The customer builds automatic cells that load machine tools and stack parts, and buys through yearly framework contracts. They need a floor-mounted six-axis robot arm, 300 a year, that drops into cells already laid out.

- **Load:** 20 kg including the gripper. Its centre of mass lies up to 60 mm ahead of the tool face and 60 mm off the last axis.
- **Reach:** 1,688 mm from the swing axis to the wrist centre, with a swing of at least 150° each way.
- **Speed:** at least 130°/s at the three large joints and 300°/s at the three wrist joints. It should return to a taught point within 0.1 mm.
- **Duty:** three shifts, often waiting with the load held out.
- **Foot:** it stands on a 420 mm square riser with four M16 anchors on a 335 mm square and two 12 mm pins, 256 mm apart, on one side of that square. Overhang at the back is allowed.
- **Tool face:** ISO 9409-1-50-4-M6.
- **Supply:** their cabinet has six servo amplifiers, 400 V three-phase, 6.2 kW. It ends in two size 10B lever connectors, one for power and one for signals.
- **Gripper services:** twelve 24 V cores and an 8 mm air hose, available on the upper arm.
- **Surroundings:** dry halls, 5 to 40 °C, with metal dust and some oil mist. No wash-down.
- **Handling:** 300 kg at most. It is lifted in by one crane hook, 3 m over the floor.
- **Safety:** it will be assessed to ISO 10218-1. The arm must hold itself when power fails, and a fitter must be able to free one joint at a time.
- **Service:** any motor must come out while the arm stands on its riser.

We have the usual machine builder's shop: welding, sheet metal, turning, milling, gear cutting, grinding, painting and assembly. Outside suppliers cover forgings, mouldings, castings, extrusions, heat treatment, rubber, drives, bearings and electrical parts.

**Design reasoning**

**Holding 20 kg at full stretch**

1. **Gravity sets the large drives.** Three shifts with the load held out mean that the holding torque must stay under each joint's continuous rating. I allow 40 kg for the lower arm, 35 kg for the elbow with its drives, 13 kg for the forearm and 4 kg for the wrist. All four are estimates to be weighed.

| Axis | Worst holding torque | Rated |
|---|---|---|
| 2 | 340 N m load (20 kg at 1.73 m) + 640 N m arm = 980 N m | 1,225 N m |
| 3 | 190 N m load (at 0.97 m) + 120 N m arm = 310 N m | 580 N m |
| 4 | 38 N m load (at 0.195 m) + 2 N m wrist = 40 N m | 74 N m |
| 5 | the same 40 N m | 44 N m |
| 6 | 20 kg at 60 mm = 12 N m | 22 N m |

   Axis 1 holds no weight, only inertia. The load gives 20 × 1.88² = 71 kg m², and the arm's own masses add about 85. Its rated 980 N m then reaches 148°/s in about 0.4 s.

2. **Links of 760 and 765 mm.** Axis 2 stands 150 mm ahead of axis 1 and 525 mm up. The forearm runs 140 mm above axis 3. Stretched out, that gives 150 + 760 + √(140² + 765²) = 1,688 mm.

3. **Drive 3 sits at the elbow.** A parallelogram would bring it down to the shoulder. Motor and reducer weigh 15.6 kg, so that saves 116 N m at axis 2, but it adds rods and joints behind the arm and narrows the elbow's range. Axis 2 has the torque to spare, so the plain serial arm wins.

4. **Cycloidal reducers on axes 1 to 3, strain-wave on 4 to 6.** Both have little lost motion, which the 0.1 mm needs. Their own output bearings also carry the joint, except at axis 5, where a floating ball bearing in the second tine helps.
   - Axis 2: 12.7 N m × 121 × 0.8 = 1,230 N m.
   - Axis 3: 6 N m × 121 × 0.8 = 580 N m.
   - At 3,000 rpm, 121:1 gives just over 148°/s.

**Getting cables through turning joints**

5. **Axis 1 is hollow, so its motor stands beside it.** A motor on the centreline would block the only path that twists without bending. A 26/86 gear pair, 112 mm between centres, drives a 36.75:1 hollow reducer, 121.6:1 in all. Eight cables rise through a tube lined to 46 mm and are clamped 474 mm above its foot. At ±170° they twist 359° a metre, with cable rated for 360°, so its life is to be tested. Motors 1 and 2 branch off beyond the clamp, so their plugs see no twist.

6. **Motors 5 and 6 lie in the forearm.** Behind the elbow they would need concentric shafts along axis 4, and every roll would also turn axes 5 and 6. In the forearm they load axis 3 with only 14 N m (1.6 kg at 0.45 m, 1.23 kg at 0.56 m). Each drives the wrist by a 5 mm pitch belt. Four thin leads pass along axis 4, held on the axis at two points 400 mm apart, and twist 500° a metre. They need cable rated for 720°.

7. **A mitre pair turns drive 6 into the wrist.** Bending axis 5 therefore also turns the flange a little, and the controller must correct it.

**Castings that carry the load**

8. **The lower arm is a closed box of ductile iron.** Its walls are 10 mm, pierced by three 44 mm core holes. On a mid-line of 126 × 45 mm, each kN m of twist gives 1,000,000 / (2 × 5,670 × 10) = 9 MPa of shear between the holes. An open channel of the same walls would be far softer, and its cover would have to work as structure. Here the cover only keeps dirt out.

9. **Iron below, aluminium above.** The pedestal is grey iron; the turret and lower arm are ductile iron. The elbow housing, forearm and wrist body are A356, because their weight loads axes 2 and 3. The neck is a 60/44 mm tube with four ribs. The held load and forearm put about 210 N m on it, or 14 MPa in the tube alone.

10. **Friction carries torque, and pins clock the joints.** Eight M6 screws at 8 kN on a 36 mm circle hold 8 × 8 × 0.15 × 18 = 170 N m at axis 5, against a 96 N m peak. A pilot centres each reducer output, so its pin is a diamond pin and doesn't fight the pilot.

**Stopping, freeing and lifting**

11. **Every motor has a spring-applied brake with its own return wire,** so one joint can be released alone.

12. **Hard stops on axes 1 to 3.** A 28 mm C45 pin stops axis 1. Struck 41 mm above its socket, it bends at about 32 kN, before the castings break, and is drawn out through a hatch. Axes 2 and 3 land on polyurethane buffers. At full speed the arm crushes axis 2's and strikes the turret; whether the castings and axis 3's buffers bear such a blow must be worked out.

13. **Three M12 lifting eyes:** two in the turret's posts and one on the cheek ahead of axis 1, so that the eyes surround the centre of gravity.

**Making 300 a year**

- Large housings and covers: sand-cast, then milled. Cores form the cable ways and gear rooms; walls carry draft, and seats are cut after casting.
- Tubes, shafts, cartridges, bearing caps and tool flange: turned. Bearing journals on the wrist shafts are ground, and their seal lands hardened.
- Spur gears: 16MnCr5, hobbed and case-hardened, with flanks left unground.
- Connector, outlet and motor plates: laser-cut steel, tapped in a jig. Port cover and battery lid: laser-cut steel.
- Cable clamps: acetal, milled from 20 mm plate and drilled.
- Bought: motors, reducers, mitre gears, belts, bearings, seals, buffers, pins, connectors and cable. Reducers 1 to 3 are ordered drilled to our bolt circles.

**Putting it together**

1. Press the lined cable tube into the pedestal; fit stop pin and zero mark.
2. Build the centre gear and reducer 1 into the turret, lower it on, and bolt the carrier from below. Fit motor 1.
3. Fit reducer 2, motor 2 and the lower arm with its buffers.
4. Build the elbow with drive 3 on the bench and bolt it on. Add drive 4 and the forearm; its neck screws go in sideways between the ribs.
5. Fit the wrist body, reducers 5 and 6, the shimmed mitre cartridges and the flange.
6. Fit motors 5 and 6 and tension the belts by sliding their plates.
7. Lay and clamp the harness; fit the connector plate, the battery and its lid.
8. Fill the gear rooms, set the zeros and close the covers.

**Check against the brief**

- 20 kg at the stated offset: met on holding torque. Axis 5 is tightest, at 40 of 44 N m, of which only the wrist's 2 N m are a guess. Reducer life over three shifts has to be calculated from the customer's cycles.
- Reach: met, 1,688 mm. Swing: met, ±170°.
- Speed: 148°/s, and 350 to 600°/s at the wrist, by gearing. All six motors then run above their rated speed, motors 1 and 2 at twice it, so full speed lasts for a move, not for ever. Heating over three shifts at 40 °C, and a start at 5 °C, are to be tested.
- Return within 0.1 mm: to be tested.
- Riser: met at the foot, open at the rim. The foot is 375 mm square and the drum on it 388 mm across, with the given anchors and pins; the connector box overhangs at the back. Higher up, the turning rim is 460 mm across and passes 20 mm outside the riser's sides. The brief allows overhang only at the back, so the customer must agree or the rim must shrink.
- Tool face: met. The flange is 73 mm across where the standard has 63, so its front 10 mm are turned down to 63 mm. With a full rim, a gripper could centre only in the recess.
- Supply: motor ratings add up to 6.2 kW. Losses come on top, so the real draw is to be measured, and the controller must cap it. Both 10B inlets are fitted; the customer must confirm their pins, the amplifiers' currents and the encoder protocol.
- Gripper services: met, by a 12-pole 24 V socket and an 8 mm air union on the elbow housing.
- Dust and oil mist: missed at the elbow, whose motor room is open round motor 3. It needs a gasketed cover there. The cover's shape, a sealed way in for the motor's two cables and a way out for the motor are to be worked out; how hot motor 3, and motor 4 in the same room, then run is to be tested. The room's 54 mm cable port would let dust in as well, so a steel cover shuts it. This cover, the rear cap, the outlet plate, the belt covers and the connector plate have gaskets; no other cover has one. The encoder battery has a steel lid over it, because metal dust would settle on it in an open box.
- Mass: estimated at 260 kg against 300 kg; to be weighed.
- One hook at 3 m: to be tried with the lower arm 30° back and the forearm upright. The flange is then 2.07 m above the foot, so the riser's height must be asked for.
- ISO 10218-1: missed at the stops of axis 1, otherwise to be assessed. Axis 1 has fixed end stops only; a narrower swing relies on the controller. It needs stops that can be set closer and still take the arm at full speed; their size and seats are to be worked out.
- Holding without power and freeing one joint: wired, to be tested. The brakes' torque must be specified: motor 2's has to hold 980 / 121 = 8.1 N m. Freeing needs a release unit on the power inlet, with a button for each axis.
- Motor exchange on the riser: laid out for all six, to be tried, but missed at motors 2 and 3. Each motor takes its brake with it, so axes 2 and 3 need locking pins, whose size and seats are to be worked out from the table's torques, and a joint whose motor is dead must be hoisted to its pin with the brake freed. The 8 mm setting pins must not stand in for them: at axis 2, 980 N m at 140 mm is 7 kN, across a gap of 50 mm. For motors 4 to 6 the gripper comes off first. Reducer 1 is different: its carrier bolts are reached from below, so the arm must come off.

Other trade-offs: the cable loops behind shoulder and elbow stand out past the motors. Far forward, the elbow can go below the foot, so the controller must keep it off the riser. With a single plug, the encoder battery would have to be changed with the controller on. Its lead therefore has two, each behind a diode, so that the fresh battery goes on before the old one comes off, with the controller off.

The model below doesn't have the cover round motor 3, the closer stops of axis 1, the brake release unit or the locking pins of axes 2 and 3. All of them must be made before release.

design.py (build123d, millimetres) builds the pieces and their assembly, and ends with product, the parts list, where each made piece names the folder of its shop programs. Its other words: bodies: what moves as one, the first standing still; joins: how the copies of a body hold; joints: a tree, each at 0 in the pose drawn; couples: gears, screws, belts and cables; cables: drawn only; order: each copy with the way it comes from, and how far; show: about six seconds of the product at work; stands: false if it is held, hung or bolted down; mounted: what a wall, door or bench holds; yearly: how many are made in a year; spec: the ratings, loads, sizes and flows of such a product; drives: what moves each axis; tools: tool points with their payload. Part 1 of 5:

FILE: design.py
"""Six-axis industrial arm for 20 kg, reach 1,688 mm to the wrist centre.

Every link is drawn in a frame of its own: x forward, y away from the lower arm's side, z up.
"""

import math
from collections import defaultdict
from functools import cache
from typing import NamedTuple

from build123d import *


# ---------------------------------------------------------------- axes and pose
SHOULDER_X, SHOULDER_Z = 150, 525
ARM_LENGTH, ELBOW_RISE, WRIST_X, FLANGE_X = 760, 140, 765, 125
SWING, LEAN, DIP, ROLL, BEND = 21, 45.5, 2, -171, -26
SHOULDER_RANGE, SHOULDER_STOPS = (-100, 150), (-110, 151)  # of axis 2, from upright; where its buffers are met
ELBOW_RANGE, ELBOW_OVERRUN = (-195, 25), 7
DRAFT = 1

# ---------------------------------------------------------------- pedestal
PLATE, PLATE_TOP, PLATE_CROWN, PLATE_RELIEF, FOOT, ANCHOR_PITCH = 375, 22, 4, 5, 85, 335
DRUM_D, DRUM_TOP, DRUM_WALL = 388, 162, 12
BOX_REAR, BOX_WIDTH, BOX_BOTTOM, BOX_TOP, BOX_WALL = -309, 240, 19, 148, 9
DECK_BOTTOM, DECK_TOP, DECK_PAD_D = 70, 86, 190
STOP_R, STOP_D, STOP_FOOT, STOP_TOP, STOP_DEPTH, STOP_FLOOR = 157, 28, 108, 163, 36, 8  # axis 1 stop, inside the drum
STOP_ANGLE, STOP_GROOVE = 90, (78, 8, 25)  # on the far side; start, width and diameter of the groove for its set screw
DRAIN_ANGLE, DRAIN_Z, DRAIN_R, DRAIN_STEP_R = 60, 81, 34, 93  # stepped grease way from the foot of reducer 1, between two carrier bolts, to the drum's far side
TRAY = [(-310, -118), (-224, -118), (-248, 30), (-310, 30)]  # plan of the battery box and its lid
TRAY_FLOOR, TRAY_HEIGHT, TRAY_WALL = 149, 73, 4
BATTERY_AT, BATTERY_LUGS, BATTERY_LEAD_AT = (-278, -62), 76, (-278, 8)
LID_SCREWS, LID_BOSS_D = [(-250, -108.5), (-300.5, 2), (-253, 2)], 15  # of the battery box; its bosses stand against the walls
MARK_AT, MARK_SIZE = (-219, 0), (26, 40, 28)  # zero mark under the rim
PANEL_SHEET, PANEL_GASKET, PANEL_Z, PANEL_OPENING = 4, 0.8, 84, (105, 47)  # connector plate
POWER_INLET_Y, SIGNAL_INLET_Y, USER_INLET, AIR_INLET, EARTH_POINT = 82, 18, (-28, 104), (-28, 64), (52, 122)
CABLE_WAY = (-72, 72, BOX_BOTTOM + BOX_WALL + 1, DECK_BOTTOM - 6)  # through the drum's wall
GRIP_X, GRIP_SHEET, GRIP_SQUEEZE, GRIP_SLIT = -187, 12, 1, 1.5  # the cord grip that shuts it
COLUMN = {"power 1": (11, 7, 15), "encoder 1": (7, -14, 6), "power 2": (11, -7, 15), "encoder 2": (7, 14, 6),  # each cable's diameter and place in the
          "power trunk": (15, -7, -4), "encoder trunk": (10, 9.5, -4), "user": (8, -5, -16.5), "air": (8, 5, -16.5)}  # bore of axis 1
TRUNK = {"power trunk": (5.5, -5.5), "encoder trunk": (-8.5, -4.5), "user": (5, 8), "air": (-6.5, 7)}  # each one's place in the bundle
MOTOR_ROW, MOTOR_ROW_Y = {"encoder 1": -17.5, "power 2": -6.5, "power 1": 6.5, "encoder 2": 17.5}, 15  # places in the column clamp
WRIST_LEADS = [(6, -4, 4), (5, 4, -4), (6, -4, -4), (5, 4, 4)]  # diameter and place in the bore of axis 4
BOARD_Y, BOARD_SIZE, BOARD_HOLES, BOARD_LIFT = -75, (56, 84), (48, 76), 12

# ---------------------------------------------------------------- turret
SKIRT_D, SKIRT_BOTTOM, RIM_D, RIM_BOTTOM, RIM_TOP = 390, 165, 460, 182, 202
TURRET_D, FLOOR, CEILING, HUB_D = 384, 225, 211, 256
TROUGH_TOP, TROUGH_WALL, TROUGH_SPAN = 286, 9, (122, 244)
CHEEK_NEAR, CHEEK_FAR, CHEEK_WEB, CHEEK_BOSS_R, CHEEK_PAD_R = -83, -35, 16, 125, 196
CHEEK = [(-153, CEILING + 4, 0), (190, CEILING + 4, 0), (190, 300, 0), (207, 362, 0), (206, 470, 58), (SHOULDER_X, SHOULDER_Z, CHEEK_BOSS_R)]
CHEEK_PAD = [(-139, 227, 0), (183, 227, 0), (183, 300, 0), (200, 364, 0), (206, 470, 51), (SHOULDER_X, SHOULDER_Z, CHEEK_BOSS_R - 7)]  # bounds its raised face
CHEEK_HOLLOW = [(-118, FLOOR + 16, 8), (160, FLOOR + 16, 8), (160, 305, 20), (190, 392, 8), (95, 402, 40), (18, 490, 4)]  # on the far side
CHEEK_FRONT = [(TURRET_D / 2, 303, 30), (300, 490)]  # radius, z: where the cheek leaves the drum
CHEEK_FOOT, CHEEK_BLEND, POST_BLEND = (-134, 164), 7, 6
CHEEK_MARK, CHEEK_BEAD = (168, 204, 620, 672), (90, 130, 16, 304)  # the lug for the setting pin of axis 2; the bead beside the hatch
CHEEK_LUG, CHEEK_LUG_DEPTH = (12, 50, 534, 566), 24  # on its rear edge, under the column clamp
CHEEK_TAIL = -105  # behind it the pattern draws the near face
HARNESS_WINDOW = (-17, 25, 30, 288)  # in the cheek, behind the hatch
HATCH = [(-86, CEILING + 4), (94, CEILING + 4), (94, 310, 10), (-20, 398, 10), (-84, 302, 10)]  # gabled cable hatch
HATCH_FACE, HATCH_SILL, HATCH_WALL, HATCH_BLEND, SILL_BLEND = -164, 243, 10, 6, 12
HATCH_COVER = [(-80, HATCH_SILL + 1, 8), (90, HATCH_SILL + 1, 8), (90, 307, 8), (-19, 390, 10), (-80, 299, 8)]
HATCH_SCREWS = [(-17, 362), (-65, 275), (75, 287), (75, 259)]
POSTS = [(-84, -112, 40, 378), (-80, 144, 38, 377), (-57, 58, 34, 401)]  # x, y, mean diameter, top
LIFT_PAD, LIFT_PAD_DEPTH = (89, 127, 625, 654), 43  # on the cheek, for the lifting eye ahead of axis 1
STOP_HATCH_ANGLE, STOP_HATCH, STOP_COVER, STOP_COVER_SCREWS = 174, (140, 174, -27, 27), (121, 178, -33, 33), [(130, -20), (130, 20)]  # in the floor
STOP_COVER_SUNK, FLOOR_RIBS = 1.5, (0, 120, 152, 198, 240, 300)
RANGE_STOP_R, RANGE_STOP_ANGLES = 163, (214, 274)  # the two stop pins of axis 2
RANGE_STOP_PIN = (16, 50)
DOG, DOG_BOTTOM = [(120, -19.5, 3), (173, -6.5, 3), (173, 6.5, 3), (120, 19.5, 3)], 149  # it meets the stop pin of axis 1
MOTOR_1_ANGLE, MOTOR_1_Z, PINION_POCKET_Z = 72, 235, 176
MOTOR_2_Y = -30

# ---------------------------------------------------------------- lower arm (z runs from axis 2 to axis 3)
ARM_FRONT, ARM_REAR, SHOULDER_R, ELBOW_R, ARM_WALL = 100, -36, 122, 100, 10
ARM = [(0, 0, SHOULDER_R), (ARM_FRONT + 150, 125, -150), (0, ARM_LENGTH, ELBOW_R), (ARM_REAR - 120, 566, -120), (ARM_REAR - 120, 212, -120)]
ARM_FACE, ARM_LEDGE, ARM_HEAD = -190, -178, -148  # the three levels of the outer face
ARM_STEP, ARM_RAMP = (499, 520), (657, 700)  # where they change
ARM_PARTING, ARM_INNER, ARM_NECK = -135, -122, -100
SHOULDER_SKIRT, SHOULDER_WEB, SHOULDER_MOUTH_D = -96, -166, 206
ELBOW_SKIRT, ELBOW_WEB, ELBOW_MOUTH_D = -80, -124, 102
ARM_RECESS, ARM_RECESS_FLOOR = (-16, 80, 178, 470), -177  # takes the lip of the beam cover; its floor closes the box of the beam
ARM_CORE_HOLES, ARM_CORE_D = [(32, z) for z in (215, 325, 435)], 44  # in that floor
ARM_RUN_X, ARM_RUN, ARM_CLAMPS = 32, (230, 465), (297, 398)  # the harness on the inner face: where it comes and leaves, and is held
BUFFER, BUFFER_PLATE, BUFFER_PITCH = (40, 20, 30), 4, 24  # the two end stops of axis 3: polyurethane on a steel plate
BUFFER_LUG, BUFFER_Y, BUFFER_LEVERS = (48, 24), -89, (152, 110)  # their lugs on the inner face; how far from axis 3 they are met, going up and going down
SHOULDER_BUFFER, SHOULDER_BUFFER_R = (40, 25, 30), 165  # the two end stops of axis 2, which meet the pins in the cheek
SHOULDER_LUG_Y = -93  # the top of the lug between them, on the inner face
ARM_PAD, ARM_PAD_Y, ARM_PAD_PITCH = (-14, 72, 632, 654), -185, 31
SHOULDER_COVER = [(0, 0, SHOULDER_R - 6), (ARM_FRONT + 150, 125, -156), (88, 122, 6), (-24, 150, 6)]
SHOULDER_SCOOPS = [[(-30, 142), (-52, 156), (-120, 58), (-90, 40)], [(85, 106), (92, 46), (126, 50), (116, 110)]]  # the wedges along the cover's rear and front edges
SHOULDER_SCOOP_DEPTH = 5
BEAM_COVER = [(-29, 160, 4), (94, 130, 4), (94, 508, 4), (-29, 489, 4)]
ELBOW_COVER_R, ELBOW_COVER_EDGE, ELBOW_COVER_Y = 72, 56, -146
LIP_DEPTH, LIP_WALL, LIP_PLAY, COVER_WALL = 11, 6, 0.1, 4  # covers plug in by a lip
CONE_SEATS, CONE_DRAW = {4: (3.6, 1.6), 6: (5.4, 2.5)}, 0.3  # in a lip, for each size of set screw: countersink and drill; their offset

# ---------------------------------------------------------------- elbow housing (origin on axis 3)
ELBOW_DRUM_R, ELBOW_DRUM_FAR, ELBOW_RING_R, ELBOW_RING_Y, MOTOR_3_Y = 114, 65, 105, -76, 0
CASE_REAR, CASE_FRONT, CASE_NEAR, CASE_FAR, CASE_BOTTOM, CASE_TOP, CASE_WALL = -80, 160, -76, 110, 84, 207, 7
CASE = [(-58, CASE_BOTTOM, 6), (CASE_FAR, CASE_BOTTOM, 14), (CASE_FAR, CASE_TOP - 16, 10), (CASE_FAR - 16, CASE_TOP, 10),
        (CASE_NEAR + 20, CASE_TOP, 10), (CASE_NEAR, CASE_TOP - 20, 10), (CASE_NEAR, 128, 10)]
CASE_KEEL = (0, CASE_BOTTOM - 2)  # the housing is parted at y = 0, and drafted from there; so is the core of its rooms
CASE_ROOM = [CASE[0], CASE_KEEL, *CASE[1:3], (CASE_FAR - 16, CASE_TOP - 2, 10), (0, CASE_TOP), (CASE_NEAR + 20, CASE_TOP - 1.5, 10), *CASE[5:]]
SIDE_PANEL = [(-62, 119, 12), (76, 119, 4), (76, 79, 8), (178, 79, 5), (178, 189, 5), (-62, 187, 14)]
SIDE_PANEL_Y, PORT_AT, PORT_D, PORT_SCREW_PITCH = -88, (102, 147), 54, 36
PORT_COVER = [(31, 13, 4), (22, 32, 4), (-22, 32, 4), (-31, 13, 4), (-31, -13, 4), (-22, -32, 4), (22, -32, 4), (31, -13, 4)]  # about the port's middle
NOSE_D, NOSE_FRONT, GUARD_FRONT = 160, 179, 207
BULKHEAD, GEAR_WALL, MOTOR_4_X = (104, 119), 140, 106
TOP_BOSSES = [(-56, 40, 217), (84, 45, 220), (84, -45, 217), (155, 45, 220), (155, -45, 217)]  # x, y, top
EARS, STOP_LUGS = [(34, 100), (98, 52)], [(-144, -100, -13, 31), (-7, 43, -127, -95)]
GUSSET = [(80, CASE_BOTTOM + 2), (80, 10), (110, 16), (172, CASE_BOTTOM - 4), (172, CASE_BOTTOM + 2)]
CHIN = [(CASE_REAR - 8, 58), (0, 58), (0, CASE_BOTTOM + 1), (CASE_REAR + 4, CASE_BOTTOM + 1), (CASE_REAR + 1, 77), (CASE_REAR - 8, 76, 3)]  # under the rear cap
CAP_HEIGHT, CAP_SCREWS = 9, [(-56, 191), (94, 191), (98, 96), (-52, 96)]
OUTLET_AT, OUTLET_PLATE, OUTLET_Y = (-34, 140), (76, 96), 113  # user outlets on the far side
ELBOW_CLAMP, ELBOW_BRACKET = (25, -86), (24, 53, 20)  # x, z of the harness clamp on the drum's far rim; its bracket
JUNCTION_X, JUNCTION_AT, JUNCTION_SIZE, JUNCTION_PITCH = -76, (-8, 118), (62, 24, 24), 32  # the harness's plug block, on a sill behind the rear cap
LEAD_GRIP, LEAD_GRIP_D, LEAD_LOOP = (-50, -38), 24, (-34, 174)  # the bracket that holds the wrist's leads on axis 4; y, z where they come back to it
LEAD_BRACKET_WIDTH, LEAD_BRACKET_TOP, LEAD_SCREWS = 34, 57, [(-9, 50), (9, 50)]  # from axis 4; it hangs from a rib under the roof
BOW_AT, BOW_Y, BOW_R, BOW_D, BOW_WALL, BOW_ANGLE, BOW_SOCKET = (160, -28), 38, 70, 38, 2, 160, (104, 124)

# ---------------------------------------------------------------- forearm and wrist (origin on axis 4, over axis 3)
NECK_FLANGE_D, NECK_FLANGE_FRONT, NECK_D, NECK_BORE, RIB = 116, 206, 60, 44, 14
NECK_RIB = [(200, 57), (212, 57), (302, 43), (380, 47)]  # x, radius
NECK_FLARE, RIB_BLEND = (41, 328, 352), 4  # its radius at the forearm; where it starts and ends
NECK_GRIP, NECK_BOSS_HALF = (362, 378), 29  # the grommet that holds the wrist's leads, in a boss of the motor room
NECK_FLANGE_CAST, NECK_SEAT = 208.5, (13.5, 39, 10)  # its drafted face is milled flat under each screw: from the rib, from the axis, cutter
FORE_REAR, FORE_R, FORE_HALF, FORE_WALL = 397, 52, 68, 7
FORK_X, FORK_HALF, FORK_BEVEL = 622, 48, 14
BAY_R, BAY_FLOOR = 47, 56  # belt bay under each oval cover
OVAL_HEIGHT, OVAL_RIM, OVAL_CROWN_R, OVAL_WALL, OVAL_GASKET, OVAL_LIP_END = 20, 7, 26, 3.5, 1, 735
MOTOR_PLATE, MOTOR_PLATE_SHEET, MOTOR_PLATE_SLOTS, MOTOR_WINDOW = (-54, 46, -45, 45), 5, ((-44, 36), 37.5), (-62, 36, -31.5, 31.5)
WRIST_R, WRIST_HALF, WRIST_NOSE_R, WRIST_NOSE, WRIST_RINGS = 48, 47, 46, 71, (16, 26, 36)
WRIST_CAVITY_D, WRIST_CAVITY_FLOOR = 50, -23
TOOL_D, TOOL_GROOVE_AT, TOOL_SPIGOT = 73, 11, (63, 10)  # the spigot at its front: diameter and length

# ---------------------------------------------------------------- zeros
# Axes 1 to 3 are at zero when one setting pin enters a reamed hole on both sides of the joint, axes 4 to 6 when two notches are in line.
SETTING_PIN, SETTING_2, SETTING_3, NOTCH = 8, (36, 135), (30, -118), 1  # x, z from axis 2 and from axis 3; the notches' depth

# ---------------------------------------------------------------- gearing
GEAR_1_MODULE, PINION_1_TEETH, WHEEL_1_TEETH, WHEEL_1_Z, WHEEL_1_WIDTH = 2, 26, 86, 186, 20
GEAR_4_MODULE, PINION_4_TEETH, WHEEL_4_TEETH, WHEEL_4_X, WHEEL_4_WIDTH = 1.5, 27, 45, 122, 14
BACKLASH = 0.06
MOTOR_1_R = GEAR_1_MODULE * (PINION_1_TEETH + WHEEL_1_TEETH) / 2
MOTOR_4_Y = GEAR_4_MODULE * (PINION_4_TEETH + WHEEL_4_TEETH) / 2
MITRE_MODULE, MITRE_TEETH, MITRE_FACE, MITRE_BACK = 2, 20, 8, 35
BELT_PITCH, BELT_WIDTH, BELT_BACK, BELT_5_LENGTH, BELT_6_LENGTH = 5, 9, 1.7, 750, 530  # HTD 5M
PULLEY_TEETH, PULLEY_D, PULLEY_Y, PULLEY_LENGTH, PULLEY_GROOVE = 24, 37, 70, 14, (3.3, 2.2)
MOTOR_5_X = WRIST_X - (BELT_5_LENGTH - PULLEY_TEETH * BELT_PITCH) / 2
MOTOR_6_X = WRIST_X - (BELT_6_LENGTH - PULLEY_TEETH * BELT_PITCH) / 2
CARTRIDGE_SEAT, CARTRIDGE_FLANGE_D, CARTRIDGE_PCD = 41, 70, 60
SHIM = 0.5  # under each cartridge; it is picked from 0.3 to 0.7 in steps of 0.05 to bring its gear to the cone distance marked on it
SPACER_LENGTH, CIRCLIP, CIRCLIP_GROOVE = 13, (15, 1), (14.3, 1.1)  # between and behind the bearings of a mitre shaft; DIN 471
SEAL_5, SEAL_6, SEAL_SUNK = (15, 22, 4), (15, 28, 5), 0.5  # on the input shaft of reducer 5, and on each mitre shaft


class Clamp(NamedTuple):
    """A bridge that squeezes a square split grommet onto a face"""
    length: float
    thickness: float
    height: float
    pitch: float
    way: float


CLAMP, COLUMN_CLAMP = Clamp(54, 20, 35, 42, 30), Clamp(70, 20, 51, 58, 46)  # for the trunk; for all eight cables of the column


class Motor(NamedTuple):
    """An AC servo motor with brake and absolute encoder; lengths are those of stator, brake and encoder."""
    rating: str
    square: float
    pilot: float
    pcd: float
    screw: int
    flange: float
    lengths: tuple
    shaft: float
    shaft_length: float
    key: tuple  # width, height, length, depth in the shaft
    grams: tuple  # stator, rotor, brake, encoder


MOTOR_130 = Motor("AC servo motor 130 flange 2 kW 12.7 Nm at 1500 rpm, top speed 3000 rpm, 400 V 8.4 A, brake 24 V, 17-bit absolute encoder",
                  130, 110, 145, 8, 12, (122, 52, 42), 22, 55, (6, 6, 40, 3.5), (5600, 2300, 1500, 500))
MOTOR_110 = Motor("AC servo motor 110 flange 1.2 kW 6 Nm at 2000 rpm, top speed 3000 rpm, 400 V 3.5 A, brake 24 V, 17-bit absolute encoder",
                  110, 95, 130, 8, 12, (98, 48, 44), 19, 45, (6, 6, 32, 3.5), (3500, 1400, 1100, 400))
MOTOR_400 = Motor("AC servo motor 60 flange 400 W 1.27 Nm at 3000 rpm, top speed 6000 rpm, 400 V 1.5 A, brake 24 V, 17-bit absolute encoder",
                  60, 50, 70, 5, 7, (68, 29, 22), 14, 28, (5, 5, 12, 3), (800, 350, 350, 100))
MOTOR_200 = Motor("AC servo motor 60 flange 200 W 0.64 Nm at 3000 rpm, top speed 6000 rpm, 400 V 1.5 A, brake 24 V, 17-bit absolute encoder",
                  60, 50, 70, 5, 7, (52, 29, 22), 14, 28, (5, 5, 12, 3), (550, 230, 350, 100))


class Plug(NamedTuple):
    """A right-angle circular plug with a coupling nut."""
    d: float
    length: float
    thread: tuple  # diameter, length
    outlet: tuple  # along its axis, and out from it


MOTOR_PLUG, LEAD_PLUG = Plug(38, 50, (28, 12), (21, 26)), Plug(15, 17, (12, 4), (5, 12))


class Cycloid(NamedTuple):
    """A cycloidal reducer with its own angular-contact bearings; z runs from the case's seat to the output face."""
    rating: str
    ratio: float
    d: float
    flange: float
    spigot: float
    spigot_length: float
    case_bolts: tuple  # circle, number, thread
    output: float
    output_d: float
    output_bolts: tuple
    output_seal: float  # its O-ring lies inside the bolts and the dowel
    grams: tuple  # case, carrier, input


# Ratings are those of the catalogue sizes. The pilots and bolt circles are this arm's own, and the reducers are ordered drilled to them
RV_1 = Cycloid("hollow cycloidal reducer of size 100C, 980 Nm", 36.75, 250, 20, 199, 18, (228, 12, 10), 52, 160, (122, 9, 12), 92, (8500, 7900, 1200))
RV_2 = Cycloid("cycloidal reducer of size 125N, 121:1, 1225 Nm", 121, 221, 24, 176, 16, (203, 16, 10), 56, 160, (125, 12, 10), 72, (4900, 9000, 500))
RV_3 = Cycloid("cycloidal reducer of size 60N, 121:1, 600 Nm", 121, 183, 20, 146, 12, (168, 16, 8), 50, 130, (84, 12, 8), 32, (3200, 5700, 320))
RV_1_SEAT, RV_2_SEAT, RV_3_SEAT, PILOT_DEPTH = 142, -90, -56, 4
WAVE_4_RATIO, WAVE_4_SEAT, WAVE_4_D, WAVE_4_FLANGE, WAVE_4_OUTPUT, WAVE_4_PILOT = 50, 160, 142, 22, 36, 110  # size 32, hollow
WAVE_4_CASE_PCD, WAVE_4_OUTPUT_PCD, WAVE_4_WHEEL_PCD, WAVE_4_SEAL = 132, 98, 46, 117
WAVE_5_RATIO, WAVE_6_RATIO = 80, 50
WAVE_D, WAVE_BODY_D, WAVE_HUB_D, WAVE_FLANGE, WAVE_CASE_PCD = 93, 72, 54, (20, 30), 82  # size 20
WAVE_OUTPUT_BOLTS, WAVE_DOWEL_R, WAVE_6_SEAL = {5: (36, 6), 6: (41, 4)}, 22, 26  # circle and thread of each output's eight screws
WAVE_5_Y, WAVE_6_X = WAVE_FLANGE[0] - BAY_FLOOR, WRIST_NOSE + WAVE_FLANGE[1]  # their output faces

# ---------------------------------------------------------------- standard sizes
PITCH = {3: 0.5, 4: 0.7, 5: 0.8, 6: 1, 8: 1.25, 10: 1.5, 12: 1.75, 16: 2}
CLEARANCE = {3: 3.4, 4: 4.5, 5: 5.5, 6: 6.6, 8: 9, 10: 11, 12: 13.5}
HEAD = {3: (5.5, 2.5), 4: (7, 3), 5: (8.5, 4), 6: (10, 5), 8: (13, 6), 10: (16, 8), 12: (18, 10), 16: (24, 14)}  # ISO 4762 head, key
BEARINGS = {"6800": (10, 19, 5), "6802": (15, 24, 5), "6902": (15, 28, 7), "6808": (40, 52, 7), "6813": (65, 85, 10)}
KEYWAY_DEPTH = {5: 2.3, 6: 2.8}  # DIN 6885, in the hub
DRILL_POINT, JIG_POINT = 140, 118
FIT, PILOT, JOURNAL = 0.03, 0.01, 0.005  # off the shaft for a sliding fit, and for a ground pilot; onto a ground journal (k5)
PRESS_1, PRESS_4 = 0.08, 0.05  # onto the cable tubes of axes 1 and 4
TIGHT, FLOAT = 0.02, 0.5  # off an N7 hole for a dowel; the end gap of a bearing that doesn't locate
# A pilot centres each reducer's output, so the dowel that clocks it is a diamond pin: its two lands lie across the line to the pilot
DIAMOND_HEADS, DIAMOND = {"10x20": 8, "6x16": 6, "4x10": 5}, (0.38, 0.66)  # length of each pin's head; half diagonals of its flats, in diameters
# Each ball bearing is pressed onto its shaft only; its outer ring slides in an H6 seat.

FRONT, BACK, FAR, NEAR, UP, DOWN = (1, 0, 0), (-1, 0, 0), (0, 1, 0), (0, -1, 0), (0, 0, 1), (0, 0, -1)
ORIGIN = (0, 0, 0)


# ================================================================ sketches and features
def plan(z):
    return Plane.XY.offset(z)


def side(y):
    """Sketch plane across y: x and z, looking from the near side."""
    return Plane.XZ.offset(-y)


def end(x):
    """Sketch plane across x: y and z."""
    return Plane.YZ.offset(x)


def facing(at, way):
    """The plane through a point whose normal is way."""
    across = Vector(FAR if abs(way[0]) > 0.99 else FRONT)
    return Plane(at, across - Vector(way) * across.dot(Vector(way)), way)


def polar(r, angle, about=(0, 0)):
    return about[0] + r * math.cos(math.radians(angle)), about[1] + r * math.sin(math.radians(angle))


def spots(plane, points):
    return [tuple(plane.from_local_coords(p)) for p in points]


def circle_of(at, way, pcd, count, start=0):
    return spots(facing(at, way), [polar(pcd / 2, start + 360 * k / count) for k in range(count)])


def corners(width, height, about=(0, 0)):
    return [(about[0] + i * width / 2, about[1] + j * height / 2) for i, j in ((1, 1), (-1, 1), (-1, -1), (1, -1))]


def disc(d, at=(0, 0)):
    with BuildSketch() as sketch:
        with Locations(at):
            Circle(d / 2)
    return sketch.sketch


def outline(points, inset=0):
    """A polygon through (u, v) or (u, v, corner radius), drawn smaller by inset."""
    with BuildSketch() as sketch:
        Polygon(*[p[:2] for p in points], align=None)
        if inset:
            offset(amount=-inset, kind=Kind.INTERSECTION)
        for u, v, *radius in points:
            if radius:
                fillet(sketch.vertices().sort_by_distance((u, v, 0))[0], max(radius[0] - inset, min(radius[0], 3)))
    return sketch.sketch


def oblong(u0, u1, v0, v1, radius=0):
    return outline([(u, v, radius) if radius else (u, v) for u, v in ((u0, v0), (u1, v0), (u1, v1), (u0, v1))])


def lip_of(u0, u1, v0, v1, radius, inset):
    return oblong(u0 + inset, u1 - inset, v0 + inset, v1 - inset, radius - inset)


def square(size, radius, at=(0, 0)):
    return oblong(at[0] - size / 2, at[0] + size / 2, at[1] - size / 2, at[1] + size / 2, radius)


def wrapped(circles, inset=0):
    """The outline that a band takes anticlockwise round circles (u, v, r); it passes inside those of negative radius."""
    circles = [(Vector(u, v), r - inset if r else 0) for u, v, r in circles]
    runs = []
    for (a, ra), (b, rb) in zip(circles, circles[1:] + circles[:1]):
        way = (b - a).normalized().rotate(Axis.Z, math.degrees(math.asin((ra - rb) / (b - a).length)))
        out = Vector(way.Y, -way.X)
        runs.append((a + out * ra, b + out * rb, way))
    with BuildSketch() as sketch:
        with BuildLine():
            for (start, stop, way), (onward, _, _) in zip(runs, runs[1:] + runs[:1]):
                Line(start, stop)
                if (onward - stop).length > 1e-6:
                    TangentArc(stop, onward, tangent=way)
        make_face()
    return sketch.sketch


def oval(u0, u1, radius, v=0):
    return wrapped([(u0, v, radius), (u1, v, radius)])


def sector(r0, r1, start, stop):
    with BuildSketch() as sketch:
        Circle(r1)
        Circle(r0, mode=Mode.SUBTRACT)
        Polygon((0, 0), *[polar(2 * r1, start + (stop - start) * k / 4) for k in range(5)], align=None, mode=Mode.INTERSECT)
    return sketch.sketch


def pierced(shape, *holes):
    """An outline less round holes, given as (diameter, places), and less other outlines."""
    with BuildSketch() as sketch:
        add(shape)
        for hole in holes:
            if isinstance(hole, tuple):
                with Locations(*hole[1]):
                    Circle(hole[0] / 2, mode=Mode.SUBTRACT)
            else:
                add(hole, mode=Mode.SUBTRACT)
    return sketch.sketch


def prism(sketch, plane, height, draft=0, edge=0):
    """A sketch extruded from a plane (against its normal if height is negative), with draft and a rounded far edge."""
    with BuildPart() as lump:
        extrude([f if f.normal_at().Z > 0 else -f for f in sketch.faces()], abs(height), taper=draft)
        if edge:
            fillet(lump.faces().sort_by(Axis.Z)[-1].edges(), edge)
    return plane * (lump.part if height > 0 else lump.part.mirror(Plane.XY))


def pad(sketch, plane, height, draft=0, edge=0, mode=Mode.ADD):
    return add(prism(sketch, plane, height, draft, edge), mode=mode)


def recess(sketch, plane, height, draft=0, edge=0):
    return pad(sketch, plane, height, draft, edge, Mode.SUBTRACT)


def straddle(sketch, plane, above, below, draft=DRAFT, edge=0, mode=Mode.ADD):
    """A sketch in a parting plane, extruded with draft to both sides of it."""
    with BuildPart() as lump:
        for height in filter(None, (above, -below)):
            pad(sketch, plane, height, draft, edge)
    return add(lump.part, mode=mode)


@cache
def revolved(profile):
    with BuildPart() as lump:
        with BuildSketch(Plane.XZ):
            add(outline(profile))
        revolve(axis=Axis.Z)
    return lump.part


def spun(profile, plane=Plane.XY, mode=Mode.ADD):
    """Revolves (r, z) or (r, z, corner radius) about the plane's normal."""
    return add(plane * revolved(tuple(profile)), mode=mode)


def blend(d, at, radius):
    """The fillet round the foot of an upright boss of diameter d."""
    foot = d / 2 + radius + 0.5
    return spun([(0, -1), (foot, -1), (foot, 0), (d / 2, 0, radius), (d / 2, radius + 0.5), (0, radius + 0.5)], facing(at, UP))


class Round(NamedTuple):
    """A turned shape along z: steps (diameter, where it ends) outside and inside, all outer corners chamfered. A bore of 0 is a web.
    flare: how far the bore widens, at 30 degrees, toward its first end."""
    start: float
    outside: list
    inside: list = []
    edge: float = 0.5
    flare: float = 0

    def chain(self, steps, sign):
        points, z, radii = [], self.start, [None, *[d / 2 for d, _ in steps], None]
        for (d, stop), before, after in zip(steps, radii, radii[2:]):
            r = d / 2
            rises = (math.inf if other is None else max(sign * (r - other), 0) for other in (before, after))
            first, last = (0 if not d else self.edge if rise > self.edge + 0.5 or not self.edge else rise for rise in rises)
            points += [(r - sign * first, z), (r, z + first)] if first else [(r, z)]
            points += [(r, stop - last), (r - sign * last, stop)] if last else [(r, stop)]
            z = stop
        if self.flare and sign < 0:
            points[:2] = [(radii[1] + self.flare, self.start), (radii[1], self.start + self.flare * math.sqrt(3))]
        return [p for p, q in zip(points, points[1:] + [None]) if q is None or math.dist(p, q) > 1e-6]

    def profile(self):
        bore = self.chain(self.inside, -1) if self.inside else [(0, self.start), (0, self.outside[-1][1])]
        return self.chain(self.outside, 1) + bore[::-1]


def turn(shape, plane=Plane.XY, mode=Mode.ADD):
    return spun(shape.profile(), plane, mode)


class Holes(NamedTuple):
    """Like holes. kind: drill, ream or tap; head: a counterbore (d, depth) or a countersink (d,); over: metal above the mouth;
    jig: made with a twist drill in a jig."""
    name: str
    at: list
    way: tuple
    kind: str
    d: float
    depth: float
    through: bool = False
    head: tuple = ()
    over: float = 0
    jig: bool = False

    @property
    def worked(self):
        """How deep the last tool cuts at its full diameter."""
        return self.depth + self.through * (2 * PITCH[self.d] + 0.2 if self.kind == "tap" else 1)

    @property
    def drilled(self):
        """Diameter and full depth of the drilled hole."""
        if self.kind == "tap":
            return round(self.d - PITCH[self.d], 1), self.worked + 2 * PITCH[self.d]
        return (round(self.d - 0.3, 1), self.worked + (not self.jig)) if self.kind == "ream" else (self.d, self.worked)

    def cuts(self):
        (d, depth), top = self.drilled, self.over + 1
        mouth = [(self.d / 2, top)]
        if self.head:
            r, sunk = self.head[0] / 2, self.head[1:]
            mouth = [(r, top), (r, -sunk[0]), (self.d / 2, -sunk[0])] if sunk else [(r, top), (r, 0), (self.d / 2, self.d / 2 - r)]
        shank = [(self.d / 2, -self.worked)] * (d < self.d) + [(d / 2, -self.worked)] * (depth > self.worked)
        point = depth + d / 2 / math.tan(math.radians((JIG_POINT if self.jig else DRILL_POINT) / 2))
        tool = revolved(((0, top), *mouth, *shank, (d / 2, -depth), (0, -point)))
        return [facing(p, self.way) * tool for p in self.at]

    def threads(self):
        return [{"male": False, "d": self.d, "pitch": PITCH[self.d], "from": list(p), "to": list(Vector(p) - Vector(self.way) * self.depth)} for p in self.at]


def tapped(name, at, way, size, depth, **more):
    return Holes(name, at, way, "tap", size, depth, **more)


def passing(name, at, way, size, depth, **more):
    return Holes(name, at, way, "drill", CLEARANCE[size], depth, True, **more)


class Seat(NamedTuple):
    """A round seat, from its mouth inward. lead: the chamfer at the mouth; fit: it is an H7 fit; over: metal above the mouth."""
    name: str
    at: tuple
    way: tuple
    d: float
    depth: float
    lead: float = 0
    fit: bool = False
    over: float = 0

    def cuts(self):
        r, top = self.d / 2, self.over
        mouth = [(r + self.lead, 0), (r, -self.lead)] if self.lead else [(r, top)]
        return [facing(self.at, self.way) * revolved(((0, top), *mouth, (r, -self.depth), (0, -self.depth)))]


class Pocket(NamedTuple):
    """A milled pocket: its outline lies on its floor, and height reaches from there toward the cutter."""
    name: str
    floor: Plane
    sketch: Sketch
    height: float

    def cuts(self):
        return [prism(self.sketch, self.floor, self.height)]


class Notch(NamedTuple):
    """A V groove of 90 degrees. start and stop lie in its bottom; way: where it opens."""
    name: str
    start: tuple
    stop: tuple
    way: tuple

    def cuts(self):
        run, top = Vector(self.stop) - Vector(self.start), 3 * NOTCH
        groove = prism(outline([(0, 0), (top, -top), (top, top)]), Plane(self.start, self.way, run), run.length)
        return [groove + [Plane(at, run, self.way) * revolved(((0, 0), (top, top), (0, top))) for at in (self.start, self.stop)]]


def machine(*features):
    """Cuts the seats, pockets and notches, then the holes."""
    for drilled in (False, True):
        if cuts := [cut for feature in features if isinstance(feature, Holes) == drilled for cut in feature.cuts()]:
            add(cuts, mode=Mode.SUBTRACT)


def cycloid_seat(rv, at, way):
    """The bore and the threads that take a reducer's case."""
    pcd, count, size = rv.case_bolts
    return (Seat("reducer seat", at, way, rv.spigot, rv.spigot_length + 2, 1, True),
            tapped("reducer case", circle_of(at, way, pcd, count, 180 / count), way, size, 20))


def motor_threads(motor, at, way):
    return tapped("motor", circle_of(at, way, motor.pcd, 4, 45), way, motor.screw, 2 * motor.screw)


def dowel_at(rv, at, way):
    """The dowel stands opposite x: between two bolts if their number is odd, else inside their circle."""
    pcd, count, _ = rv.output_bolts
    return circle_of(at, way, pcd, 1, 180) if count % 2 else circle_of(at, way, pcd - 34, 1, 180)


def output_circle(rv, at, way):
    return circle_of(at, way, *rv.output_bolts[:2])


def setting_hole(at, way, depth, through=True, **more):
    return Holes("setting pin", [at], way, "ream", SETTING_PIN, depth, through, **more)


def cone_seats(threads, face):
    """The countersinks in the lip of a cover that lies on face. They stand nearer to it than the set screws, whose cones so draw the cover down."""
    seats = []
    for holes in threads:
        (mouth, d), way = CONE_SEATS[holes.d], face.to_local_coords(face.origin + Vector(holes.way))
        on_lip = [face.to_local_coords(Vector(at)) - way * (holes.depth + LIP_PLAY) + Vector(UP) * CONE_DRAW for at in holes.at]
        seats.append(Holes("cone seats", [tuple(at) for at in on_lip], tuple(way), "drill", d, holes.d / 2, head=(mouth,), jig=True))
    return seats


def radial(name, centre, r, angles, size, depth, **more):
    """Threads that point at an axis along y."""
    ways = [(u, 0, v) for u, v in (polar(1, a) for a in angles)]
    return [tapped(name, [tuple(Vector(centre) + Vector(way) * r)], way, size, depth, through=True, over=2, **more) for way in ways]


# ================================================================ pedestal
CARRIER_1_Z = RV_1_SEAT - RV_1.output
DECK_PAD_TOP = CARRIER_1_Z + PILOT_DEPTH
TUBE_1_D, TUBE_1_SEAT_D, TUBE_1_BORE, TUBE_1_TOP = 55, 56, 50, 240
ANCHORS = corners(ANCHOR_PITCH, ANCHOR_PITCH)
PANEL_SCREWS = [(y, PANEL_Z + z) for y in (-100, 0, 100) for z in (-56, 56)]
BATTERY_SCREWS = [(BATTERY_AT[0], BATTERY_AT[1] + k * BATTERY_LUGS / 2) for k in (-1, 1)]
MARK_SCREWS = [(MARK_AT[0], MARK_AT[1] + y) for y in (-12, 12)]


def panel_opening(wider=0, higher=0, radius=8):
    y, z = PANEL_OPENING[0] + wider, PANEL_OPENING[1] + higher
    return oblong(-y, y, PANEL_Z - z, PANEL_Z + z, radius)


PANEL_RECESS = Pocket("gasket recess", end(BOX_REAR + PANEL_GASKET), panel_opening(6, 5, 11), -PANEL_GASKET)  # inside the screws, so that the plate bears on iron
PANEL_THREADS = tapped("connector plate", spots(end(BOX_REAR), PANEL_SCREWS), BACK, 5, 12)
STOP_BOTTOM = STOP_FOOT - STOP_DEPTH
STOP_AT = polar(STOP_R, STOP_ANGLE)
DRAIN_MOUTH_R = DRUM_D / 2 - 1
STOP_THREAD = tapped("stop screw", [(*polar(DRAIN_MOUTH_R, STOP_ANGLE), STOP_GROOVE[0] + STOP_GROOVE[1] / 2)], (*polar(1, STOP_ANGLE), 0), 6,
                     DRAIN_MOUTH_R - STOP_R - STOP_D / 2, through=True, over=1, jig=True)
DRAIN_THREAD = tapped("grease plug", [(*polar(DRAIN_MOUTH_R, DRAIN_ANGLE), DRAIN_Z)], (*polar(1, DRAIN_ANGLE), 0), 16, 20, over=1, jig=True)
DRAIN = [Holes("grease way", [(*polar(start, DRAIN_ANGLE), DRAIN_Z)], DRAIN_THREAD.way, "drill", d, start - stop, jig=True)
         for d, start, stop in ((DRAIN_THREAD.drilled[0], DRAIN_MOUTH_R, DRAIN_STEP_R), (8, DRAIN_STEP_R, DRAIN_R))]
BATTERY_THREADS = tapped("battery box", spots(plan(TRAY_FLOOR), BATTERY_SCREWS), UP, 5, 11, through=True)
MARK_THREADS = tapped("zero mark", spots(plan(TRAY_FLOOR), MARK_SCREWS), UP, 5, 11, through=True)
CARRIER_1_HOLES = passing("carrier bolts", output_circle(RV_1, (0, 0, DECK_BOTTOM), DOWN), DOWN, RV_1.output_bolts[2], CARRIER_1_Z - DECK_BOTTOM + PILOT_DEPTH)
PEDESTAL_BELOW = [
    Seat("seat of the carrier bolts", (0, 0, DECK_BOTTOM - 2), DOWN, 146, 2, over=1),
    CARRIER_1_HOLES,
    Holes("socket vent", [(*STOP_AT, STOP_BOTTOM - STOP_FLOOR)], DOWN, "drill", 6, STOP_FLOOR, True),
    Holes("anchors, M16", spots(plan(0), ANCHORS), DOWN, "drill", 18, PLATE_TOP + 2, True),
    Holes("floor dowels", spots(plan(0), [(x, ANCHOR_PITCH / 2) for x in (-128, 128)]), DOWN, "ream", 12, 14)]
PEDESTAL_ABOVE = [
    Seat("carrier seat", (0, 0, DECK_PAD_TOP), UP, RV_1.output_d, PILOT_DEPTH, 0.5, True),
    Seat("cable tube", (0, 0, CARRIER_1_Z), UP, TUBE_1_SEAT_D, CARRIER_1_Z - DECK_BOTTOM + 1, 0.5, True),
    *[Seat("anchor spot face", (x, y, PLATE_TOP), UP, 36, 2, over=PLATE_CROWN + 1) for x, y in ANCHORS],
    Seat("stop pin", (*STOP_AT, STOP_FOOT), UP, STOP_D, STOP_DEPTH, 1, True),
    Holes("carrier dowel", dowel_at(RV_1, (0, 0, CARRIER_1_Z), UP), UP, "ream", 10 - TIGHT, 12),
    Holes("battery lead", [(*BATTERY_LEAD_AT, TRAY_FLOOR)], UP, "drill", 12, 11, True),
    Holes("grease way", [(*polar(DRAIN_R, DRAIN_ANGLE), CARRIER_1_Z)], UP, "drill", 6, CARRIER_1_Z - DRAIN_Z),
    Holes("zero mark dowel", [(*MARK_AT, TRAY_FLOOR)], UP, "ream", SETTING_PIN - TIGHT, 10, True),
    BATTERY_THREADS, MARK_THREADS]


@cache
def pedestal_body():
    half = BOX_WIDTH / 2 + 1
    box = outline([(BOX_REAR - 10, -half), (-152, -half, 34), (-120, -half - 24), (-120, half + 24), (-152, half, 34), (BOX_REAR - 10, half)])
    with BuildPart() as foot:
        blend(DRUM_D - 0.6, (0, 0, PLATE_TOP + PLATE_CROWN), 5)
        pad(square(PLATE - 7, 15), plan(PLATE_TOP + PLATE_CROWN - 1), 10, 4 * DRAFT, mode=Mode.INTERSECT)
    with BuildPart() as body:
        pad(box, plan(PLATE_TOP), BOX_TOP - PLATE_TOP, DRAFT, 2)
        pad(box, plan(PLATE_TOP), BOX_BOTTOM - PLATE_TOP, DRAFT)
        split(bisect_by=end(BOX_REAR))
        pad(disc(DRUM_D), plan(PLATE_TOP), DRUM_TOP - PLATE_TOP, DRAFT)
        pad(disc(DRUM_D), plan(PLATE_TOP), PLATE_RELIEF - PLATE_TOP, DRAFT)
        pad(square(PLATE, 18), plan(PLATE_TOP), PLATE_RELIEF - PLATE_TOP, DRAFT)
        pad(square(PLATE, 18), plan(PLATE_TOP), PLATE_CROWN, DRAFT, 3)
        add(foot.part)
        for centre in corners(PLATE - FOOT - 1, PLATE - FOOT - 1):
            pad(square(FOOT, 17, centre), plan(PLATE_RELIEF), -PLATE_RELIEF, 3 * DRAFT)
        pad(outline([(u, v, 8) for u, v in TRAY], 4), plan(BOX_TOP - 1), TRAY_FLOOR - BOX_TOP + 1)
        pad(oblong(MARK_AT[0] - 14, MARK_AT[0] + 14, -21, 21, 3), plan(BOX_TOP - 1), TRAY_FLOOR - BOX_TOP + 1)
        inner = DRUM_D / 2 - DRUM_WALL  # the well that holds reducer 1
        spun([(0, DRUM_TOP + 1), (inner - 2, DRUM_TOP + 1), (inner - 5, DECK_TOP, 8), (DECK_PAD_D / 2 + 2, DECK_TOP, 3),
              (DECK_PAD_D / 2, DECK_PAD_TOP), (0, DECK_PAD_TOP)], mode=Mode.SUBTRACT)
        pad(oblong(RV_1.spigot / 2 + 6, inner + 4, -45, 45, 10), plan(DECK_TOP - 1).rotated((0, 0, STOP_ANGLE)), STOP_FOOT - DECK_TOP + 1, 2 * DRAFT, 3)  # socket of the stop pin
        pad(oblong(DECK_PAD_D / 2 - 4, inner + 2, -15, 15, 3), plan(DECK_TOP - 1).rotated((0, 0, DRAIN_ANGLE)), DECK_PAD_TOP - DECK_TOP + 0.5, 10)  # rib over the grease way
    return body.part


@cache
def pedestal_room():
    """The cable way from the connector plate to the space under the deck."""
    inner, half = DRUM_D / 2 - DRUM_WALL, BOX_WIDTH / 2 - BOX_WALL
    with BuildPart() as box:
        pad(oblong(-half, half, BOX_BOTTOM + BOX_WALL, BOX_TOP - BOX_WALL, 8), end(BOX_REAR + 20), 150)
        pad(panel_opening(), end(BOX_REAR - 10), 31)
        recess(disc(DRUM_D - 4), plan(0), DRUM_TOP)
    with BuildPart() as room:
        spun([(0, -5), (inner - 16, -5), (inner - 16, 14, 4), (inner, 24, 6), (inner, DECK_BOTTOM, 8), (90, DECK_BOTTOM, 3), (80, DECK_BOTTOM - 2), (0, DECK_BOTTOM - 2)])
        for angle in range(45, 360, 90):
            recess(outline([(100, DECK_BOTTOM + 1), (inner + 1, 16), (inner + 1, DECK_BOTTOM + 1)]), Plane(Rot(0, 0, angle) * side(5).location), 10)
        recess(oval(STOP_R, inner, 26), plan(DECK_BOTTOM + 1).rotated((0, 0, STOP_ANGLE)), STOP_BOTTOM - STOP_FLOOR - DECK_BOTTOM - 1, 10)
        pad(oblong(*CABLE_WAY, 8), end(-215), 70)
        add(box.part)
    return room.part


def make_pedestal():
    with BuildPart() as part:
        add(pedestal_body())
        add(pedestal_room(), mode=Mode.SUBTRACT)
        machine(*PEDESTAL_BELOW, *PEDESTAL_ABOVE, PANEL_RECESS, PANEL_THREADS)
        for holes in (*DRAIN, DRAIN_THREAD, STOP_THREAD):
            machine(holes)
    return part.part


# ================================================================ turret
MOTOR_1_AT = polar(MOTOR_1_R, MOTOR_1_ANGLE)
SHOULDER = (SHOULDER_X, SHOULDER_Z)
TURRET_CLAMP = (128, 620)  # x, z of the harness clamp behind the shoulder
COLUMN_CLAMP_AT = (48, (CHEEK_LUG[2] + CHEEK_LUG[3]) / 2)  # x, z of the clamp over the column
MARK_LUG_Y = (CHEEK_FAR, CHEEK_NEAR + 11)
# The robot is craned by three DIN 580 M12 eyes, which are taken out afterwards: in the two outer posts and in the pad on the cheek.
# With the lower arm 30 degrees back and the forearm upright, its centre of gravity lies 37 mm inside them, and the legs of a sling
# whose hook is 3 m over the floor pass the arm. That of the bare turret lies 39 mm inside them
LIFT_EYES = [(x, y, top) for x, y, _, top in POSTS[:2]] + [((LIFT_PAD[0] + LIFT_PAD[1]) / 2, CHEEK_FAR - LIFT_PAD_DEPTH / 2, LIFT_PAD[3])]
STOP_SEAT = plan(FLOOR - STOP_COVER_SUNK).rotated((0, 0, STOP_HATCH_ANGLE))
SEAL_1_Z, SEAL_1, SEAL_BOSS_R, SEAL_BOSS_TOP = 222, (TUBE_1_D, 72, 7), 50, 233
RV_1_BORE, RV_1_THREADS = cycloid_seat(RV_1, (0, 0, RV_1_SEAT), DOWN)
RV_2_BORE, RV_2_THREADS = cycloid_seat(RV_2, (SHOULDER_X, RV_2_SEAT, SHOULDER_Z), NEAR)
MOTOR_1_THREADS = motor_threads(MOTOR_130, (*MOTOR_1_AT, MOTOR_1_Z), UP)
MOTOR_2_THREADS = motor_threads(MOTOR_130, (SHOULDER_X, MOTOR_2_Y, SHOULDER_Z), FAR)
HATCH_THREADS = tapped("hatch cover", spots(side(HATCH_FACE), HATCH_SCREWS), NEAR, 6, 13)
RANGE_STOP_HOLES = Holes("range stops", spots(side(RV_2_SEAT + 1), [polar(RANGE_STOP_R, a, SHOULDER) for a in RANGE_STOP_ANGLES]), NEAR, "ream",
                         RANGE_STOP_PIN[0] - TIGHT, CHEEK_NEAR + CHEEK_WEB - RV_2_SEAT - 1, True)
GREASE_1 = tapped("grease plug", [(*polar(72, 190), FLOOR)], UP, 10, FLOOR - CEILING, through=True)
GREASE_2 = tapped("grease plug", spots(side(CHEEK_FAR), [polar(76, 0, SHOULDER)]), FAR, 10, 21, through=True)
TURRET_CLAMP_THREADS = tapped("harness clamp", spots(side(CHEEK_FAR), [(TURRET_CLAMP[0], TURRET_CLAMP[1] + k * CLAMP.pitch / 2) for k in (-1, 1)]), FAR, 5, 12)

COLUMN_CLAMP_THREADS = tapped("column clamp", spots(side(CHEEK_FAR), [(COLUMN_CLAMP_AT[0] + k * COLUMN_CLAMP.pitch / 2, COLUMN_CLAMP_AT[1]) for k in (-1, 1)]), FAR, 5, 12)
STOP_COVER_THREADS = tapped("stop cover", spots(STOP_SEAT, STOP_COVER_SCREWS), UP, 5, FLOOR - STOP_COVER_SUNK - CEILING, through=True)
LIFT_THREADS = [tapped("lifting eye", [at], UP, 12, 24) for at in LIFT_EYES]
TURRET_BELOW = [
    RV_1_BORE,
    Seat("centre gear bearing", (0, 0, CEILING), DOWN, BEARINGS["6813"][1], BEARINGS["6813"][2] + FLOAT, 0.5, True),
    Seat("tube seal", (0, 0, SEAL_1_Z - 1), DOWN, SEAL_1[1], SEAL_1[2] + 1, 0, True),
    Seat("tube passage", (0, 0, SEAL_1_Z + SEAL_1[2]), DOWN, 60, 7),
    RV_1_THREADS, setting_hole((*MARK_AT, RIM_BOTTOM), DOWN, RIM_TOP - RIM_BOTTOM),
    tapped("rim", circle_of((0, 0, RIM_BOTTOM), DOWN, 426, 8, 22.5), DOWN, 6, RIM_TOP - RIM_BOTTOM, through=True)]
TURRET_ABOVE = [
    Seat("motor 1 pilot", (*MOTOR_1_AT, MOTOR_1_Z), UP, MOTOR_130.pilot, 7, 0.5, True),
    Seat("pinion pocket", (*MOTOR_1_AT, MOTOR_1_Z - 7), UP, 64, MOTOR_1_Z - 7 - PINION_POCKET_Z),
    Pocket("stop cover seat", STOP_SEAT, lip_of(*STOP_COVER, 10, -0.5), STOP_COVER_SUNK),
    Pocket("stop hatch", STOP_SEAT.offset(CEILING - FLOOR), oblong(*STOP_HATCH, 10.5), FLOOR - CEILING),
    MOTOR_1_THREADS, GREASE_1, STOP_COVER_THREADS,
    tapped("accessory post", [(*POSTS[2][:2], POSTS[2][3])], UP, 8, 16)]
TURRET_NEAR = [
    Pocket("hatch face", side(HATCH_FACE), outline([(-86, HATCH_SILL, 10.5), (98, HATCH_SILL, 10.5), (98, 313, 10.5), (-21, 404, 10.5), (-86, 304, 10.5)]), 32),
    RV_2_BORE, RV_2_THREADS, HATCH_THREADS, RANGE_STOP_HOLES]
TURRET_FAR = [
    Seat("motor 2 pilot", (SHOULDER_X, MOTOR_2_Y, SHOULDER_Z), FAR, MOTOR_130.pilot, 27, 0.5, True),
    MOTOR_2_THREADS, GREASE_2, TURRET_CLAMP_THREADS, COLUMN_CLAMP_THREADS,
    setting_hole((SHOULDER_X + SETTING_2[0], MARK_LUG_Y[0], SHOULDER_Z + SETTING_2[1]), FAR, MARK_LUG_Y[0] - MARK_LUG_Y[1])]


def cheek():
    """The plate that carries axis 2, drafted from its far face, where its two cores meet. Its front follows the drum, and its far side is hollowed to a web."""
    far, lean = side(CHEEK_FAR), polar(100, 90 - 1.5 * DRAFT, (CHEEK_NEAR, FLOOR))
    with BuildPart() as raised:
        pad(disc(2 * CHEEK_PAD_R, SHOULDER), side(CHEEK_NEAR + 1), CHEEK_NEAR - RV_2_SEAT, 3 * DRAFT)
        pad(wrapped(CHEEK_PAD), side(CHEEK_NEAR + 2), 10, 3 * DRAFT, mode=Mode.INTERSECT)
    with BuildPart() as plate:
        pad(wrapped(CHEEK), far, CHEEK_FAR - CHEEK_NEAR, DRAFT, 5)
        add(raised.part)
        spun([(0, RIM_TOP), (TURRET_D / 2, RIM_TOP), *CHEEK_FRONT, (CHEEK_FRONT[1][0], 2 * SHOULDER_Z), (0, 2 * SHOULDER_Z)], mode=Mode.INTERSECT)
        recess(outline([(CHEEK_NEAR, FLOOR), lean, (CHEEK_NEAR - 5, lean[1]), (CHEEK_NEAR - 5, FLOOR)]), end(CHEEK_TAIL), -60)
        pad(disc(RV_2.d + 5, SHOULDER), side(CHEEK_NEAR), CHEEK_NEAR - RV_2_SEAT, 3 * DRAFT)
        pad(square(MOTOR_130.square + 3, 14, SHOULDER), far, CHEEK_FAR - MOTOR_2_Y, 3 * DRAFT)
        recess(outline(CHEEK_HOLLOW), far, CHEEK_FAR - CHEEK_NEAR - CHEEK_WEB, 3, 4)
        for lug, depth in ((CHEEK_MARK, MARK_LUG_Y[0] - MARK_LUG_Y[1]), (CHEEK_LUG, CHEEK_LUG_DEPTH)):
            pad(oblong(*lug, 5), far, depth, DRAFT, 2)
        pad(oblong(*LIFT_PAD[:3], LIFT_PAD[3] + 5, 3), far, LIFT_PAD_DEPTH, DRAFT)
        recess(oblong(LIFT_PAD[0] - 1, LIFT_PAD[1] + 1, CHEEK_NEAR, CHEEK_FAR + 1), plan(LIFT_PAD[3]), 10)
        pad(oval(*CHEEK_BEAD), side(CHEEK_NEAR + 1), 17, 8, 6)
    return plate.part


def cheek_foot():
    """The fillets on which the cheek stands, in section."""
    near, far, reach = CHEEK_NEAR + 0.2, CHEEK_FAR - 0.2, CHEEK_BLEND + 1
    return outline([(near - reach, FLOOR - 1), (far + reach, FLOOR - 1), (far + reach, FLOOR), (far, FLOOR, CHEEK_BLEND), (far, FLOOR + reach),
                    (near, FLOOR + reach), (near, FLOOR, CHEEK_BLEND), (near - reach, FLOOR)])


def post_web():
    """The trough's wall rises to the far post."""
    x, y, _, top = POSTS[1]
    with BuildPart() as web:
        pad(sector(TURRET_D / 2 - 18, TURRET_D / 2 - 2, TROUGH_SPAN[0] - 2, 146), plan(FLOOR - 1), top - FLOOR, DRAFT)
        pad(outline([(-160, FLOOR - 1), (x, FLOOR - 1), (x, top - 14), (x - 17, top - 14), (-146, TROUGH_TOP - 4)]), side(y + 40), 100, mode=Mode.INTERSECT)
    return web.part


def hatch_hollow():
    """It is drawn toward the near side, past the bosses of the cover's screws."""
    mouth, depth = side(HATCH_FACE - 10), HATCH_FACE - 10 - CHEEK_NEAR
    with BuildPart() as hollow:
        pad(outline([(u, FLOOR - HATCH_WALL + 1, HATCH_WALL + SILL_BLEND) for u, _ in HATCH[:2]] + HATCH[2:], HATCH_WALL), mouth, depth, DRAFT)
        apex, rear, upper, lower = HATCH_SCREWS
        for boss in ([apex, (apex[0] - 3, apex[1] + 26)], [rear, (rear[0] - 16, rear[1])], [upper, lower, (lower[0] + 16, lower[1]), (upper[0] + 16, upper[1])]):
            recess(wrapped([(u, v, 15) for u, v in boss]), side(CHEEK_NEAR + 1), 2 - depth, DRAFT)
    return hollow.part


@cache
def turret_body():
    """What stands beside the cheek is drafted upward, for the pattern; the cheek and the hatch are drafted across, for their cores."""
    with BuildPart() as body:
        spun([(0, RV_1_SEAT), (HUB_D / 2, RV_1_SEAT), (HUB_D / 2 + 2, CEILING, 8), (SKIRT_D / 2 - 14, CEILING, 8), (SKIRT_D / 2 - 11, SKIRT_BOTTOM), (SKIRT_D / 2 - 0.5, SKIRT_BOTTOM),
              (SKIRT_D / 2, RIM_BOTTOM), (RIM_D / 2, RIM_BOTTOM, 2), (RIM_D / 2, RIM_TOP - 3), (RIM_D / 2 - 3, RIM_TOP), (TURRET_D / 2 + 8, RIM_TOP),
              (TURRET_D / 2 + 0.8, RIM_TOP + 10), (TURRET_D / 2 + 0.5, FLOOR), (0, FLOOR)])
        for angle in FLOOR_RIBS:
            pad(oblong(HUB_D / 2 - 4, SKIRT_D / 2 - 8, -9, 9, 3), plan(CEILING + 1).rotated((0, 0, angle)), SKIRT_BOTTOM + 8 - CEILING, 1.5)
        pad(outline(DOG), plan(CEILING + 1).rotated((0, 0, STOP_ANGLE + 180)), DOG_BOTTOM - CEILING - 1, 1.5)
        pad(disc(96, MOTOR_1_AT), plan(CEILING + 1), PINION_POCKET_Z - 9 - CEILING, 2, 4)
        pad(square(MOTOR_130.square + 2, 24, MOTOR_1_AT), plan(FLOOR - 1), MOTOR_1_Z - FLOOR + 1, 2 * DRAFT)
        pad(wrapped([(0, 0, SEAL_BOSS_R), *[(k * (SEAL_BOSS_R + 3), CHEEK_FAR - 4, 0) for k in (-1, 1)]]), plan(FLOOR - 1), SEAL_BOSS_TOP - FLOOR + 1, 10)
        pad(sector(TURRET_D / 2 - TROUGH_WALL, TURRET_D / 2, *TROUGH_SPAN), plan(FLOOR - 1), TROUGH_TOP - FLOOR + 1, DRAFT)
        for angle in (143, 158):
            pad(disc(20, polar(TURRET_D / 2 - 11, angle)), plan(FLOOR - 1), TROUGH_TOP - FLOOR, DRAFT)
        add(cheek())
        pad(cheek_foot(), end(CHEEK_FOOT[0]), CHEEK_FOOT[1] - CHEEK_FOOT[0])
        for x, y, d, top in POSTS:
            pad(disc(d + 3, (x, y)), plan(FLOOR - 1), top - FLOOR + 1, DRAFT, 2)
            blend(d + 2.4, (x, y, FLOOR), POST_BLEND)
        near_x, near_y, _, near_top = POSTS[0]
        pad(oblong(near_x - 28, near_x + 23, near_y - 4, CHEEK_NEAR + 9, 6), plan(FLOOR - 1), near_top - FLOOR - 2, DRAFT)
        add(post_web())
        pad(outline(HATCH, -1.5), side(CHEEK_NEAR + 1), CHEEK_NEAR - HATCH_FACE + 4, DRAFT)
        pad(outline([(u, max(v, FLOOR), *r) for u, v, *r in HATCH], -HATCH_BLEND - 2), side(CHEEK_NEAR + 1), HATCH_BLEND + 2, 45)
        add(hatch_hollow(), mode=Mode.SUBTRACT)
        recess(oval(*HARNESS_WINDOW), side(CHEEK_NEAR - 1), -30, 2 * DRAFT)
    return body.part


def turret_rooms():
    """The gear rooms of axes 1 and 2."""
    return [prism(disc(RV_1.spigot - 6), plan(RV_1_SEAT - 10), CEILING - RV_1_SEAT + 10, 1.5, 5),
            prism(disc(RV_2.spigot - 6, SHOULDER), side(RV_2_SEAT - 10), -44, 2 * DRAFT, 3)]


def make_turret():
    with BuildPart() as part:
        add(turret_body())
        add(turret_rooms(), mode=Mode.SUBTRACT)
        machine(*TURRET_BELOW, *TURRET_ABOVE, *TURRET_NEAR, *TURRET_FAR, *LIFT_THREADS)
    return part.part


HATCH_SEAT = 5  # metal under the screw heads
